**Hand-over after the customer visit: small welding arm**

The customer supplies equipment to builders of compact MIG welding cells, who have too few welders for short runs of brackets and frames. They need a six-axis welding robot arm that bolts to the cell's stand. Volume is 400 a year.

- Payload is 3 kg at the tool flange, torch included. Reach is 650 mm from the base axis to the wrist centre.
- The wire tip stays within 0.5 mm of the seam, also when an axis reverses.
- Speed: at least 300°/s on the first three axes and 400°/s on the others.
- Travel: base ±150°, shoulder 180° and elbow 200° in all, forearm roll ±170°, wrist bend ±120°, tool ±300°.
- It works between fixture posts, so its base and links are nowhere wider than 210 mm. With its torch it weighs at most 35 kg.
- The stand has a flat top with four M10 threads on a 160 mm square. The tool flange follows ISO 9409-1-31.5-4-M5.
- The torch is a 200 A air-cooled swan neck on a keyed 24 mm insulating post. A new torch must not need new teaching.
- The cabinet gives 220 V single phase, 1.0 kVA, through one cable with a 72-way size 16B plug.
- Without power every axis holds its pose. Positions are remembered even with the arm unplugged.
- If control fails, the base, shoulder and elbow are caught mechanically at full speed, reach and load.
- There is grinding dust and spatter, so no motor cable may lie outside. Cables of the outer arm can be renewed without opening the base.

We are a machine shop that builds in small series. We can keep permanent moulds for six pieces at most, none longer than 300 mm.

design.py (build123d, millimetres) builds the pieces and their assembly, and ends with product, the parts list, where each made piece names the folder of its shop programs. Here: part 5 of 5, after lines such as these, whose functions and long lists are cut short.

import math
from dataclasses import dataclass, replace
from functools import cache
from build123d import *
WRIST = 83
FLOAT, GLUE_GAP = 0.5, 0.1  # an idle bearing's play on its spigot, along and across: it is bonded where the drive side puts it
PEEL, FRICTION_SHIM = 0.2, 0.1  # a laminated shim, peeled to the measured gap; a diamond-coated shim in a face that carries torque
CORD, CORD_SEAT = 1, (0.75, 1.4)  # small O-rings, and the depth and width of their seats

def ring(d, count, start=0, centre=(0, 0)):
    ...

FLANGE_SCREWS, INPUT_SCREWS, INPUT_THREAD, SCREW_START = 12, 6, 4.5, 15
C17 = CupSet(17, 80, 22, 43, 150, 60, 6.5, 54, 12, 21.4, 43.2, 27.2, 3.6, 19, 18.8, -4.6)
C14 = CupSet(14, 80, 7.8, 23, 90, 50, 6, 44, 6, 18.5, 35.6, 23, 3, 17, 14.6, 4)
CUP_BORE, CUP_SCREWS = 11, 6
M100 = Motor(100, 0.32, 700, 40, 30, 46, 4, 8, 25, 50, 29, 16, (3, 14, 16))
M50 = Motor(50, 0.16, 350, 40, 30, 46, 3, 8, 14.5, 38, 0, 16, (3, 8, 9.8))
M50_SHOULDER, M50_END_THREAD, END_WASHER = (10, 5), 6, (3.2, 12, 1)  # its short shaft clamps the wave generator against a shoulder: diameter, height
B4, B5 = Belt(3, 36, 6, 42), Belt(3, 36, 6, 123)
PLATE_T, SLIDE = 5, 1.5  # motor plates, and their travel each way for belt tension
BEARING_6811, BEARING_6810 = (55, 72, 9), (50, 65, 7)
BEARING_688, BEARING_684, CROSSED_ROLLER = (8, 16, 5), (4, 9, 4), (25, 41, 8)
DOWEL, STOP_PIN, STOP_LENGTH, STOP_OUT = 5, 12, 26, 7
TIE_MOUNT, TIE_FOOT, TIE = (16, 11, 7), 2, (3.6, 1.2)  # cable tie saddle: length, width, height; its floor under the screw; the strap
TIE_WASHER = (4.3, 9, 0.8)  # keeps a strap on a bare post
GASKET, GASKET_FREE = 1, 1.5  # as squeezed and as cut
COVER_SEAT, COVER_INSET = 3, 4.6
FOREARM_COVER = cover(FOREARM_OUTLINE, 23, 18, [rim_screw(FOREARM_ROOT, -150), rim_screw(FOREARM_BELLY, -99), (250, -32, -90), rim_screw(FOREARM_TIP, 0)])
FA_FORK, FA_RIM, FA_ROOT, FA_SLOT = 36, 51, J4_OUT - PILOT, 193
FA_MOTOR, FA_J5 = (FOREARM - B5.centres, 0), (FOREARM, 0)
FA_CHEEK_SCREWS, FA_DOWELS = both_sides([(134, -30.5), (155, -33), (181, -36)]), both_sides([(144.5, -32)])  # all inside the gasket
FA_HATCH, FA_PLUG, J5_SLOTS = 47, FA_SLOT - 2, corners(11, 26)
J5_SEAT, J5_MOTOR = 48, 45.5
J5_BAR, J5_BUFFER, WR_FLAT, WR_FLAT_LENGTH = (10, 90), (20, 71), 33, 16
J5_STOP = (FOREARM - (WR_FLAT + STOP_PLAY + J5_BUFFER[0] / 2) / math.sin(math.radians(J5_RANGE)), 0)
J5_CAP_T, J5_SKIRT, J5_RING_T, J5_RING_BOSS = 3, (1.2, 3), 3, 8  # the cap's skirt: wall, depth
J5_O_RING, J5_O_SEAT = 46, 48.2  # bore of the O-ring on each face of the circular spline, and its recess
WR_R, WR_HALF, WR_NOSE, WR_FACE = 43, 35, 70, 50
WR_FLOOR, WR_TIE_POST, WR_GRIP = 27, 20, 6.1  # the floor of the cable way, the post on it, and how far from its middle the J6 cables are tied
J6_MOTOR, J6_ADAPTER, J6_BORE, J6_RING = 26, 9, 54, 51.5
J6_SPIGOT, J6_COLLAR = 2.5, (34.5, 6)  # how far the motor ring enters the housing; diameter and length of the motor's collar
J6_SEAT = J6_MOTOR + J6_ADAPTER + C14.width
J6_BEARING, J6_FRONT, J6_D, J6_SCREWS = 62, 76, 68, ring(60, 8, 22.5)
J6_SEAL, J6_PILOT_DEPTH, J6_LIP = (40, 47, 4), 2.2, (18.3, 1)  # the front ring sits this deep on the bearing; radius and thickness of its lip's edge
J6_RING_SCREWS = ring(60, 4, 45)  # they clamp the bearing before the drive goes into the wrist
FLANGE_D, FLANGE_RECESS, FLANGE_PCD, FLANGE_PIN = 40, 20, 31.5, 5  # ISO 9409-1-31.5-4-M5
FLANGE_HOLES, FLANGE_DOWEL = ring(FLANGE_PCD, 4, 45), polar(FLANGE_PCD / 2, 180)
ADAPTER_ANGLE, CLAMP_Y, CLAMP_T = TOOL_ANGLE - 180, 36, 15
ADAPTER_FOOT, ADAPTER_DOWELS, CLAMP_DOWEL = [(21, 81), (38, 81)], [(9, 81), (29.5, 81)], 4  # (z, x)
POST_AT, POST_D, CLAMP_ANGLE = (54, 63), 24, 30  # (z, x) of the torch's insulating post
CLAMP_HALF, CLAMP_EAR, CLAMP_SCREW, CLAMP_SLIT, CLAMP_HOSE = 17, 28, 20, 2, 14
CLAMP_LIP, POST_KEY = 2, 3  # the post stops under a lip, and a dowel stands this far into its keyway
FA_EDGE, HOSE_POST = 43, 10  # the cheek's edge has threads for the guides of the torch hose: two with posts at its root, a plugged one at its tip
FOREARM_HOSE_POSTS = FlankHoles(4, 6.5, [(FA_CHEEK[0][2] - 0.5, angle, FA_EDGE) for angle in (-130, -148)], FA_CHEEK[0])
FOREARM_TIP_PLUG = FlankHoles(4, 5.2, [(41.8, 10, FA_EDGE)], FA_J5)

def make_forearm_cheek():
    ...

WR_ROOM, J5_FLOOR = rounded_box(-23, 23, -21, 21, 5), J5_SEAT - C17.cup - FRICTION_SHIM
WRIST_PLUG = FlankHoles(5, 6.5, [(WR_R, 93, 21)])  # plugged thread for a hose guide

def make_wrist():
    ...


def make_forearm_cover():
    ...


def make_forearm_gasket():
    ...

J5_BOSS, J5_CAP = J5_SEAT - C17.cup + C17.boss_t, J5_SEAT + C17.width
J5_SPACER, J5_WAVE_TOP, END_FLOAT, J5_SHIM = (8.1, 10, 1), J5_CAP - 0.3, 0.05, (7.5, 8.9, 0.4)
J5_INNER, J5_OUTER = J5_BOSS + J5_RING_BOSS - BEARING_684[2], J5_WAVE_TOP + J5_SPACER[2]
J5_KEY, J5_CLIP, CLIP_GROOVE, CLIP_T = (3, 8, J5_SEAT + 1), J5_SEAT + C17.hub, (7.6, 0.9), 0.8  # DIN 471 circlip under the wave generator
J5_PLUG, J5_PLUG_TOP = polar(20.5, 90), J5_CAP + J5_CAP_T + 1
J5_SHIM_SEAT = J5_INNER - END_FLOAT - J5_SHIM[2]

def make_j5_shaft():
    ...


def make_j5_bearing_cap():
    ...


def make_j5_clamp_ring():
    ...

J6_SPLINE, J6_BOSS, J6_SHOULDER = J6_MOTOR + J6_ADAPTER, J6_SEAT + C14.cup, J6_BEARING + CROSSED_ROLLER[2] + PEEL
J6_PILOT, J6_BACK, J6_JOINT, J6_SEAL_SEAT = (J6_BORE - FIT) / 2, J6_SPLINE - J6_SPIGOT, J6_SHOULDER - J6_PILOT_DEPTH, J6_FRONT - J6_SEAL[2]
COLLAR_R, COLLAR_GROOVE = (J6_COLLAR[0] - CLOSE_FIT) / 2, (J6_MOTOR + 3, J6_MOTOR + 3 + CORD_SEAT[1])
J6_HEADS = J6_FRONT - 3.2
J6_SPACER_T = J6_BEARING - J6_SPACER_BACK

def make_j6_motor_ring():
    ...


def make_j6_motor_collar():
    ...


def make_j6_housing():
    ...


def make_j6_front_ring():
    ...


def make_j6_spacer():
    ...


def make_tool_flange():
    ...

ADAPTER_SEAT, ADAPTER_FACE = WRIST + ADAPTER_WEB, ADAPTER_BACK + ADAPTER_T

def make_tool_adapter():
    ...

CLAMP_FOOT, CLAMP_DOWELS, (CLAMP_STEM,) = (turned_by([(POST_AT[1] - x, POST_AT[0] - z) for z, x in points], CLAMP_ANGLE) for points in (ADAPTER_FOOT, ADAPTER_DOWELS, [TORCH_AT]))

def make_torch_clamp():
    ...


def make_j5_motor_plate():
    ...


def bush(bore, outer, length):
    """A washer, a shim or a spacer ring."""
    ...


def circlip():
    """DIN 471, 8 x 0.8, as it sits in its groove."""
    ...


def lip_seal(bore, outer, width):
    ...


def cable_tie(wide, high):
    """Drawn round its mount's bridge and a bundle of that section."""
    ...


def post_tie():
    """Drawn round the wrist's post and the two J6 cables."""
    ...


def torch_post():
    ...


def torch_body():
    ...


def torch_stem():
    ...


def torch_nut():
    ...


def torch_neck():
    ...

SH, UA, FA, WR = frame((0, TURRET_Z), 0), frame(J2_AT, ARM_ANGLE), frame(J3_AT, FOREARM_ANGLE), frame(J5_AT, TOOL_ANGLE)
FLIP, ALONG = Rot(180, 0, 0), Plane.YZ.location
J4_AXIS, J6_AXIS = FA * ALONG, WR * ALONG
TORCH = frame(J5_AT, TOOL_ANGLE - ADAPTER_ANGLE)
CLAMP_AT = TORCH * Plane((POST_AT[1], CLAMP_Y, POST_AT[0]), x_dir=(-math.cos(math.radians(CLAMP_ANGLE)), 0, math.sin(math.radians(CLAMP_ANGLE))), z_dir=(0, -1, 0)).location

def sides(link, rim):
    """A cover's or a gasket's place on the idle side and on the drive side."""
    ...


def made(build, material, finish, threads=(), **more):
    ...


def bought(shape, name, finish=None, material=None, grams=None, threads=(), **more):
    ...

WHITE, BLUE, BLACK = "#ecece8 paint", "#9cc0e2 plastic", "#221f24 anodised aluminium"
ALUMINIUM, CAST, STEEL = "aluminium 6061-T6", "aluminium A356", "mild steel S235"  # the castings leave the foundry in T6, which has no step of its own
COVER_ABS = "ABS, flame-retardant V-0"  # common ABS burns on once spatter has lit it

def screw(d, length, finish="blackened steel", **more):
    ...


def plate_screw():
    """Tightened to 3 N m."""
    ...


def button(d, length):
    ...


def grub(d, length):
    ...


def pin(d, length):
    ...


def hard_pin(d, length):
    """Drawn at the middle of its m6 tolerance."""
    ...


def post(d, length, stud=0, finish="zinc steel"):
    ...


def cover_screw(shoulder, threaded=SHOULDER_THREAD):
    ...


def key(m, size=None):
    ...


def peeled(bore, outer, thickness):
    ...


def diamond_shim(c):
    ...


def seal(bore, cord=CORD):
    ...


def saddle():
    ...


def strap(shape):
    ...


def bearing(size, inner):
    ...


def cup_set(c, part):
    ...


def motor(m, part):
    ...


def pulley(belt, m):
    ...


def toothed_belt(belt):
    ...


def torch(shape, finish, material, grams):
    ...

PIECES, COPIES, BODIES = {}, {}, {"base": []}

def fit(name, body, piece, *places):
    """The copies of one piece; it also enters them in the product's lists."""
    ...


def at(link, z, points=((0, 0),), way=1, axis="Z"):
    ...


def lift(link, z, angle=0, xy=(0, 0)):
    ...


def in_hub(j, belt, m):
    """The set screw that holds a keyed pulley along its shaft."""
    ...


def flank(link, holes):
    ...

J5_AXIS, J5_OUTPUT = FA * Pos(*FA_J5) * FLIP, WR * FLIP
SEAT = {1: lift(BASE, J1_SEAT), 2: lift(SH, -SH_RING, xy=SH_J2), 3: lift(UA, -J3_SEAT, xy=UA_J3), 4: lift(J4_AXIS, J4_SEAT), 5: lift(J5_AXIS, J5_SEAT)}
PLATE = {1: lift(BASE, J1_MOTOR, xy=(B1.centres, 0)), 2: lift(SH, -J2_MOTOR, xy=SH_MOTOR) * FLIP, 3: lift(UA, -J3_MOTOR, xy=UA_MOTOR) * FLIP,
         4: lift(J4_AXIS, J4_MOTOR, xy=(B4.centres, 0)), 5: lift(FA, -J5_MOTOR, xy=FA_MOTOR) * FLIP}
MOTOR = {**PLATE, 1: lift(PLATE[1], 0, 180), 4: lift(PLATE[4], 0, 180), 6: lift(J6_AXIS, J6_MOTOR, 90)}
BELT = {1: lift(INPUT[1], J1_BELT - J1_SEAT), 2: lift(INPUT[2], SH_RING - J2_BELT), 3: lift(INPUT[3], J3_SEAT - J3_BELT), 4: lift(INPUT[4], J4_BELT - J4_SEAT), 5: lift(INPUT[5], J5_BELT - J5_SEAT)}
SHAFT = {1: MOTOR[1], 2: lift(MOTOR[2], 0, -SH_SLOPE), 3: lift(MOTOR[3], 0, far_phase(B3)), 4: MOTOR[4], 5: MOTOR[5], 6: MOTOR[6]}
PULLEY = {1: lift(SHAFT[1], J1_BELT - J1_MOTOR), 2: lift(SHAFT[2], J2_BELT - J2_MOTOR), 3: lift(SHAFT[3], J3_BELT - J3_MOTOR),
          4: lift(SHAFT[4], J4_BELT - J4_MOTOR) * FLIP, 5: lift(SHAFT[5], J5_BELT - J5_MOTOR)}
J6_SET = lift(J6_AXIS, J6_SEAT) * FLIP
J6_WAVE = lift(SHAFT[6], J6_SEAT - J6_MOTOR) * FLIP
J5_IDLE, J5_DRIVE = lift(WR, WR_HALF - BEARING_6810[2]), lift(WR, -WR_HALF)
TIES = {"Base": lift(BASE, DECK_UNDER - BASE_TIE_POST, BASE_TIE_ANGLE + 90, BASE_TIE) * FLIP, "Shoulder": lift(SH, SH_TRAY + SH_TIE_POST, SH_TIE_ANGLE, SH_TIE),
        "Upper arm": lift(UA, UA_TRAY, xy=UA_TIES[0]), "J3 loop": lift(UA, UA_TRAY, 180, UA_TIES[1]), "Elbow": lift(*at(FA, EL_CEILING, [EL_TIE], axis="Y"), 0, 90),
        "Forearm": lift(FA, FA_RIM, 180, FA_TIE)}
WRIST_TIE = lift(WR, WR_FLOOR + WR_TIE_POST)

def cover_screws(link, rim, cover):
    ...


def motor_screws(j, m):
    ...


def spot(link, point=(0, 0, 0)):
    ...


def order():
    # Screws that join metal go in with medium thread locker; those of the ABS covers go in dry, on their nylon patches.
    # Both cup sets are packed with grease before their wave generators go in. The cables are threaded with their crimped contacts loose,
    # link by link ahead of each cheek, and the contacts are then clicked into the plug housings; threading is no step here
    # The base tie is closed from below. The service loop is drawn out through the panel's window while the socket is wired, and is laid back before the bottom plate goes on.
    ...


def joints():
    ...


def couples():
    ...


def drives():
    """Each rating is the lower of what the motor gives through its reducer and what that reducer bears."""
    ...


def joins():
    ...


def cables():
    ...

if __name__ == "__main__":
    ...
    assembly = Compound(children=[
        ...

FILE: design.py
        *fit("J5 circular spline", "forearm", cup_set(C17, "spline"), SEAT[5]),  # J5 circular spline
        *fit("J5 flexspline", "wrist", cup_set(C17, "flexspline"), lift(J5_OUTPUT, J5_SEAT)),  # J5 flexspline
        *fit("J5 wave generator", "J5 input", cup_set(C17, "wave"), SEAT[5]),  # J5 wave generator
        *fit("J5 hub key", "J5 input", key(M100, J5_KEY), J5_AXIS),  # J5 hub key
        *fit("J5 circlip", "J5 input", bought(circlip(), "shaft circlip DIN 471 8 x 0.8, groove 7.6 x 0.9", "blackened steel", "spring steel", 0.2, flexible=True), lift(J5_AXIS, J5_CLIP - CLIP_T)),  # J5 circlip
        *fit("J5 pulley shaft", "J5 input", made(make_j5_shaft, "steel C45", "bright steel"), J5_AXIS),  # J5 pulley shaft
        *fit("J5 spacer ring", "J5 input", bought(bush(*J5_SPACER), "spacer ring 8 x 10 x 1", "bright steel", "steel", 0.2), lift(J5_AXIS, J5_WAVE_TOP)),  # J5 spacer ring
        *fit("J5 friction shim", "wrist", diamond_shim(C17), lift(J5_OUTPUT, J5_FLOOR)),  # J5 friction shim
        *fit("J5 input shim", "wrist", peeled(*J5_SHIM), lift(J5_OUTPUT, J5_SHIM_SEAT)),  # J5 input shim
        *fit("J5 bearing cap", "forearm", made(make_j5_bearing_cap, ALUMINIUM, "aluminium"), J5_AXIS),  # J5 bearing cap
        *fit("J5 O-ring", "forearm", seal(J5_O_RING), lift(J5_AXIS, J5_SEAT - CORD_SEAT[0] / 2), lift(J5_AXIS, J5_CAP + CORD_SEAT[0] / 2)),  # J5 O-ring
        *fit("J5 grease plug", "forearm", grub(3, 3), lift(J5_AXIS, J5_PLUG_TOP, xy=J5_PLUG)),  # J5 grease plug
        *fit("J5 spline screw", "forearm", screw(3, 16), *at(J5_AXIS, J5_CAP + J5_CAP_T, ring(C17.pcd, C17.count, SCREW_START))),  # J5 spline screw
        *fit("J5 clamp ring", "wrist", made(make_j5_clamp_ring, "steel C45", "bright steel"), J5_OUTPUT),  # J5 clamp ring
        *fit("J5 flexspline screw", "wrist", screw(3, 12), *at(J5_OUTPUT, J5_BOSS + J5_RING_T, ring(C17.boss_pcd, CUP_SCREWS))),  # J5 flexspline screw
        *fit("J5 inner bearing outer ring", "wrist", bearing(BEARING_684, False), lift(J5_AXIS, J5_INNER)),  # J5 inner bearing outer ring
        *fit("J5 inner bearing inner ring", "J5 input", bearing(BEARING_684, True), lift(J5_AXIS, J5_INNER)),  # J5 inner bearing inner ring
        *fit("J5 outer bearing outer ring", "forearm", bearing(BEARING_688, False), lift(J5_AXIS, J5_OUTER)),  # J5 outer bearing outer ring
        *fit("J5 outer bearing inner ring", "J5 input", bearing(BEARING_688, True), lift(J5_AXIS, J5_OUTER)),  # J5 outer bearing inner ring
        *fit("J5 motor stator", "forearm", motor(M100, "stator"), MOTOR[5]),  # J5 motor stator
        *fit("J5 motor brake", "forearm", motor(M100, "brake"), MOTOR[5]),  # J5 motor brake
        *fit("J5 motor encoder", "forearm", motor(M100, "encoder"), MOTOR[5]),  # J5 motor encoder
        *fit("J5 motor rotor", "J5 motor", motor(M100, "rotor"), SHAFT[5]),  # J5 motor rotor
        *fit("J5 motor screw", "forearm", screw(4, 10), *motor_screws(5, M100)),  # J5 motor screw
        *fit("J5 motor plate", "forearm", made(make_j5_motor_plate, STEEL, "zinc steel"), PLATE[5]),  # J5 motor plate
        *fit("J5 plate screw", "forearm", plate_screw(), *at(PLATE[5], PLATE_T, J5_SLOTS)),  # J5 plate screw
        *fit("J5 motor key", "J5 motor", key(M100), SHAFT[5]),  # J5 motor key
        *fit("J5 motor pulley", "J5 motor", pulley(B5, M100), PULLEY[5]),  # J5 motor pulley
        *fit("J5 set screw", "J5 motor", grub(3, 5), *in_hub(5, B5, M100)),  # J5 set screw
        *fit("J5 belt", "forearm", toothed_belt(B5), BELT[5]),  # J5 belt
        *fit("J5 drive bearing outer ring", "wrist", bearing(BEARING_6810, False), J5_DRIVE),  # J5 drive bearing outer ring
        *fit("J5 drive bearing inner ring", "forearm", bearing(BEARING_6810, True), J5_DRIVE),  # J5 drive bearing inner ring
        *fit("J5 idle bearing outer ring", "wrist", bearing(BEARING_6810, False), J5_IDLE),  # J5 idle bearing outer ring
        *fit("J5 idle bearing inner ring", "forearm", bearing(BEARING_6810, True), J5_IDLE),  # J5 idle bearing inner ring
        *fit("Forearm cheek", "forearm", made(make_forearm_cheek, CAST, WHITE), FA),  # Forearm cheek
        *fit("Forearm dowel", "forearm", pin(DOWEL, 12), *at(FA, FA_FORK - 6, FA_DOWELS)),  # Forearm dowel
        *fit("Forearm cheek screw", "forearm", screw(4, 12), *at(FA, FA_FORK + 6, FA_CHEEK_SCREWS)),  # Forearm cheek screw
        *fit("Forearm hose post", "forearm", post(4, HOSE_POST, 6, "blackened steel"), *(lift(place, HOSE_POST) * FLIP for place in flank(FA, FOREARM_HOSE_POSTS))),  # Forearm hose post
        *fit("Forearm tip plug", "forearm", grub(4, 4), *flank(FA, FOREARM_TIP_PLUG)),  # Forearm tip plug
        *fit("J5 idle shim", "forearm", peeled(BEARING_6810[0], BEARING_6810[0] + 4, FLOAT), lift(FA, WR_HALF, xy=FA_J5)),  # J5 idle shim
        *fit("J5 stop pin", "forearm", hard_pin(*J5_BAR), lift(FA, -J5_BAR[1] / 2, xy=J5_STOP)),  # J5 stop pin
        *fit("J5 buffer", "forearm", bought(bush(J5_BAR[0], *J5_BUFFER), "urethane spring tube 20 x 10, 95 Shore A, cut to 71", "black rubber", "TPU", 20), lift(FA, -J5_BUFFER[1] / 2, xy=J5_STOP)),  # J5 buffer
        *fit("Forearm tie mount", "forearm", saddle(), TIES["Forearm"]),  # Forearm tie mount
        *fit("Forearm tie screw", "forearm", button(3, 6), lift(TIES["Forearm"], TIE_FOOT)),  # Forearm tie screw
        *fit("Forearm cable tie", "forearm", strap(cable_tie(8.1, 8.1)), TIES["Forearm"]),  # Forearm cable tie
        *fit("Forearm gasket", "forearm", made(make_forearm_gasket, "foam", "dark grey foam"), *sides(FA, FA_RIM)),  # Forearm gasket
        *fit("Forearm cover", "forearm", made(make_forearm_cover, COVER_ABS, BLUE), *sides(FA, FA_RIM + GASKET)),  # Forearm cover
        *fit("Forearm cover screw", "forearm", cover_screw(GASKET + COVER_SEAT), *cover_screws(FA, FA_RIM, FOREARM_COVER)),  # Forearm cover screw
        *fit("Wrist", "wrist", made(make_wrist, CAST, WHITE), WR),  # Wrist
        *fit("Wrist plug", "wrist", grub(5, 5), *flank(WR, WRIST_PLUG)),  # Wrist plug
        *fit("Wrist tie post", "wrist", post(4, WR_TIE_POST, 6), lift(WRIST_TIE, 0, 30) * FLIP),  # Wrist tie post
        *fit("Wrist tie washer", "wrist", bought(bush(*TIE_WASHER), "ISO7089 M4", "zinc steel"), WRIST_TIE),  # Wrist tie washer
        *fit("Wrist tie screw", "wrist", button(4, 6), lift(WRIST_TIE, TIE_WASHER[2])),  # Wrist tie screw
        *fit("Wrist cable tie", "wrist", strap(post_tie()), lift(WRIST_TIE, -3) * Rot(0, -90, 0)),  # Wrist cable tie
        *fit("J6 motor stator", "wrist", motor(M50, "stator"), MOTOR[6]),  # J6 motor stator
        *fit("J6 motor encoder", "wrist", motor(M50, "encoder"), MOTOR[6]),  # J6 motor encoder
        *fit("J6 motor rotor", "J6 motor", motor(M50, "rotor"), SHAFT[6]),  # J6 motor rotor
        *fit("J6 motor screw", "wrist", screw(3, 10), *motor_screws(6, M50)),  # J6 motor screw
        *fit("J6 motor ring", "wrist", made(make_j6_motor_ring, ALUMINIUM, "aluminium"), J6_AXIS),  # J6 motor ring
        *fit("J6 motor collar", "wrist", made(make_j6_motor_collar, ALUMINIUM, "aluminium"), J6_AXIS),  # J6 motor collar
        *fit("J6 O-ring", "wrist", seal(J6_COLLAR[0] - 2 * CORD_SEAT[0]), lift(J6_AXIS, sum(COLLAR_GROOVE) / 2)),  # J6 O-ring
        *fit("J6 circular spline", "wrist", cup_set(C14, "spline"), J6_SET),  # J6 circular spline
        *fit("J6 flexspline", "tool", cup_set(C14, "flexspline"), J6_SET),  # J6 flexspline
        *fit("J6 wave generator", "J6 motor", cup_set(C14, "wave"), J6_WAVE),  # J6 wave generator
        *fit("J6 motor key", "J6 motor", key(M50), SHAFT[6]),  # J6 motor key
        *fit("J6 hub washer", "J6 motor", bought(bush(*END_WASHER), "large washer 3.2 x 12 x 1", "bright steel", "steel", 0.8), lift(J6_AXIS, J6_SEAT)),  # J6 hub washer
        *fit("J6 hub screw", "J6 motor", screw(3, 6), lift(J6_AXIS, J6_SEAT + END_WASHER[2])),  # J6 hub screw
        *fit("J6 spline screw", "wrist", screw(3, 16), *at(J6_AXIS, J6_MOTOR + 3.5, ring(C14.pcd, C14.count), -1)),  # J6 spline screw
        *fit("J6 housing", "wrist", made(make_j6_housing, ALUMINIUM, BLACK), J6_AXIS),  # J6 housing
        *fit("J6 bearing outer ring", "wrist", bearing(CROSSED_ROLLER, False), lift(J6_AXIS, J6_BEARING)),  # J6 bearing outer ring
        *fit("J6 bearing inner ring", "tool", bearing(CROSSED_ROLLER, True), lift(J6_AXIS, J6_BEARING)),  # J6 bearing inner ring
        *fit("J6 outer shim", "wrist", peeled(CROSSED_ROLLER[1] - 3.5, CROSSED_ROLLER[1] - 0.5, PEEL), lift(J6_AXIS, J6_SHOULDER - PEEL)),  # J6 outer shim

        *fit("J6 inner shim", "tool", peeled(CROSSED_ROLLER[0] + 0.1, CROSSED_ROLLER[0] + 4, PEEL), lift(J6_AXIS, J6_SHOULDER - PEEL)),  # J6 inner shim
        *fit("J6 front ring", "wrist", made(make_j6_front_ring, ALUMINIUM, BLACK), J6_AXIS),  # J6 front ring
        *fit("J6 ring screw", "wrist", screw(3, 12), *at(J6_AXIS, J6_HEADS, J6_RING_SCREWS)),  # J6 ring screw
        *fit("J6 lip seal", "wrist", bought(lip_seal(*J6_SEAL), "shaft seal 40 x 47 x 4, NBR", "black rubber", "rubber NBR", 3), lift(J6_AXIS, J6_SEAL_SEAT)),  # J6 lip seal
        *fit("J6 housing screw", "wrist", screw(3, 30), *at(J6_AXIS, J6_HEADS, J6_SCREWS)),  # J6 housing screw
        *fit("Tool flange", "tool", made(make_tool_flange, "steel C45", "blackened steel"), J6_AXIS),  # Tool flange
        *fit("J6 spacer", "tool", made(make_j6_spacer, "steel C45", "bright steel"), J6_AXIS, lift(J6_AXIS, -FRICTION_SHIM - C14.boss_t - J6_SPACER_T)),  # J6 spacer
        *fit("J6 friction shim", "tool", diamond_shim(C14), lift(J6_AXIS, J6_BOSS), lift(J6_AXIS, J6_BEARING)),  # J6 friction shim
        *fit("J6 grease plug", "tool", grub(5, 5), lift(J6_AXIS, WRIST - 6)),  # J6 grease plug
        *fit("J6 flexspline screw", "tool", screw(3, 14), *at(J6_AXIS, J6_BOSS - C14.boss_t - J6_SPACER_T, ring(C14.boss_pcd, CUP_SCREWS), -1)),  # J6 flexspline screw
        *fit("Tool dowel", "tool", pin(FLANGE_PIN, 10), lift(J6_AXIS, WRIST - 5, xy=FLANGE_DOWEL)),  # Tool dowel
        *fit("Tool adapter", "tool", made(make_tool_adapter, ALUMINIUM, BLACK), J6_AXIS),  # Tool adapter
        *fit("Adapter screw", "tool", button(5, 10), *at(J6_AXIS, ADAPTER_SEAT, FLANGE_HOLES)),  # Adapter screw
        *fit("Torch clamp", "tool", made(make_torch_clamp, ALUMINIUM, "aluminium"), CLAMP_AT),  # Torch clamp
        *fit("Clamp screw", "tool", screw(5, 25), *at(CLAMP_AT, -CLAMP_T, CLAMP_FOOT, -1)),  # Clamp screw
        *fit("Clamp dowel", "tool", pin(CLAMP_DOWEL, 12), *at(CLAMP_AT, -6, CLAMP_DOWELS)),  # Clamp dowel
        *fit("Clocking dowel", "tool", pin(CLAMP_DOWEL, 8), *at(CLAMP_AT, POST_D / 2 - POST_KEY, [(-CLAMP_T / 2, 0)], axis="Y")),  # Clocking dowel
        *fit("Pinch screw", "tool", screw(5, 25, "zinc steel"), *at(CLAMP_AT, -CLAMP_HALF, [(-CLAMP_T / 2, CLAMP_SCREW)], -1, "Y")),  # Pinch screw
        *fit("Locking screw", "tool", grub(5, 5), *at(CLAMP_AT, -CLAMP_HALF, [(-CLAMP_T / 2, 0)], -1, "Y")),  # Locking screw
        *fit("Torch post", "tool", torch(torch_post(), "#5a2c1c plastic", "phenolic laminate", 30), TORCH),  # Torch post
        *fit("Torch body", "tool", torch(torch_body(), "#26222c plastic", "PA6-GF30", 190), TORCH),  # Torch body
        *fit("Torch stem", "tool", torch(torch_stem(), "brass", "brass", 35), TORCH),  # Torch stem
        *fit("Torch nut", "tool", torch(torch_nut(), "chrome", "brass", 70), TORCH),  # Torch nut
        *fit("Torch neck", "tool", torch(torch_neck(), "black rubber", "copper", 85), TORCH),  # Torch neck
    ])

    # Electrics. The controller's cabinet (220 V single phase, 1.0 kVA) feeds all through the body socket:
    # - motor power, 200 V three-phase from one servo amplifier an axis: 2.8 A (8.4 A peak) on 0.75 mm2 for J1 and J2; 1.5 A for J3 and 1.1 A for J4 to J6 on 0.25 mm2;
    #   four cores of each orange cable, which the earthed castings screen
    # - brakes, 24 V from the cabinet's brake outputs, 0.35 A each for J1 to J5; two more cores of the orange cables
    # - encoders, 5 V and 0.15 A each with a serial pair, from the amplifiers; the green cables
    # - encoder backup, 3.6 V and 0.2 mA: battery pack, red and black leads, battery board, and from its 12-way plug a grey pair for each encoder, which enters that
    #   encoder's green cable at its tee and runs on in it; the backup does not pass the body socket, so it holds with the arm unplugged
    # - protective earth: the yellow lead from the socket to the earth screw for the base, and one core to each motor's frame for the link that carries it
    # The body socket uses 64 of its 72 contacts, and the in-line plug of J4 to J6 uses 37 of its 40.
    # The cabinet fuses each rail; the pack has its own PTC fuse.
    # The two-channel stop circuit lies in the cabinet; it cuts motor power and the brakes' 24 V, so that the springs close them,
    # and it shorts the J6 motor's windings, which stops that axis.
    product = {
        "name": "Six-axis welding robot arm",
        "yearly": 400,
        "pieces": PIECES,
        "bodies": BODIES,
        "joins": joins(),
        "joints": list(joints()),
        "couples": list(couples()),
        "drives": list(drives()),
        "tools": [{"on": "Tool flange-1", "at": spot(J6_AXIS, (0, 0, WRIST)), "payload_kg": 3}],
        "cables": cables(),
        "order": order(),
        "show": [
            {"move": {"J1": -50, "J2": 25, "J3": 0, "J4": 0, "J5": -15, "J6": 0}, "seconds": 1},
            {"move": {"J1": -35, "J2": 55, "J3": -5, "J4": 25, "J5": -45, "J6": -30}, "seconds": 1},
            {"move": {"J1": 35, "J2": 55, "J3": -5, "J4": -25, "J5": -45, "J6": 30}, "seconds": 2, "steady": True},
            {"move": {"J1": 125, "J2": 20, "J3": -35, "J4": -70, "J5": 10, "J6": 110}, "seconds": 1.2},
            {"move": {"J1": 0, "J2": 0, "J3": 0, "J4": 0, "J5": 0, "J6": 0}, "seconds": 1.3},
        ],
        "stands": False,
        "part_of": "welding cell, to whose stand it is bolted",
        "mounted": ["Pedestal-1", *COPIES["Anchor bolt"]],
        "spec": {"grams": 28000, "volts": 220, "watts": 1000, "mates": [["Pedestal-1", "holes 160"], ["Tool flange-1", "PCD 31.5"]],
                 "loads": [{"on": "Tool flange-1", "newtons": 30, "way": [0, 0, -1], "at": spot(J6_AXIS, (0, 0, WRIST))}]},
    }
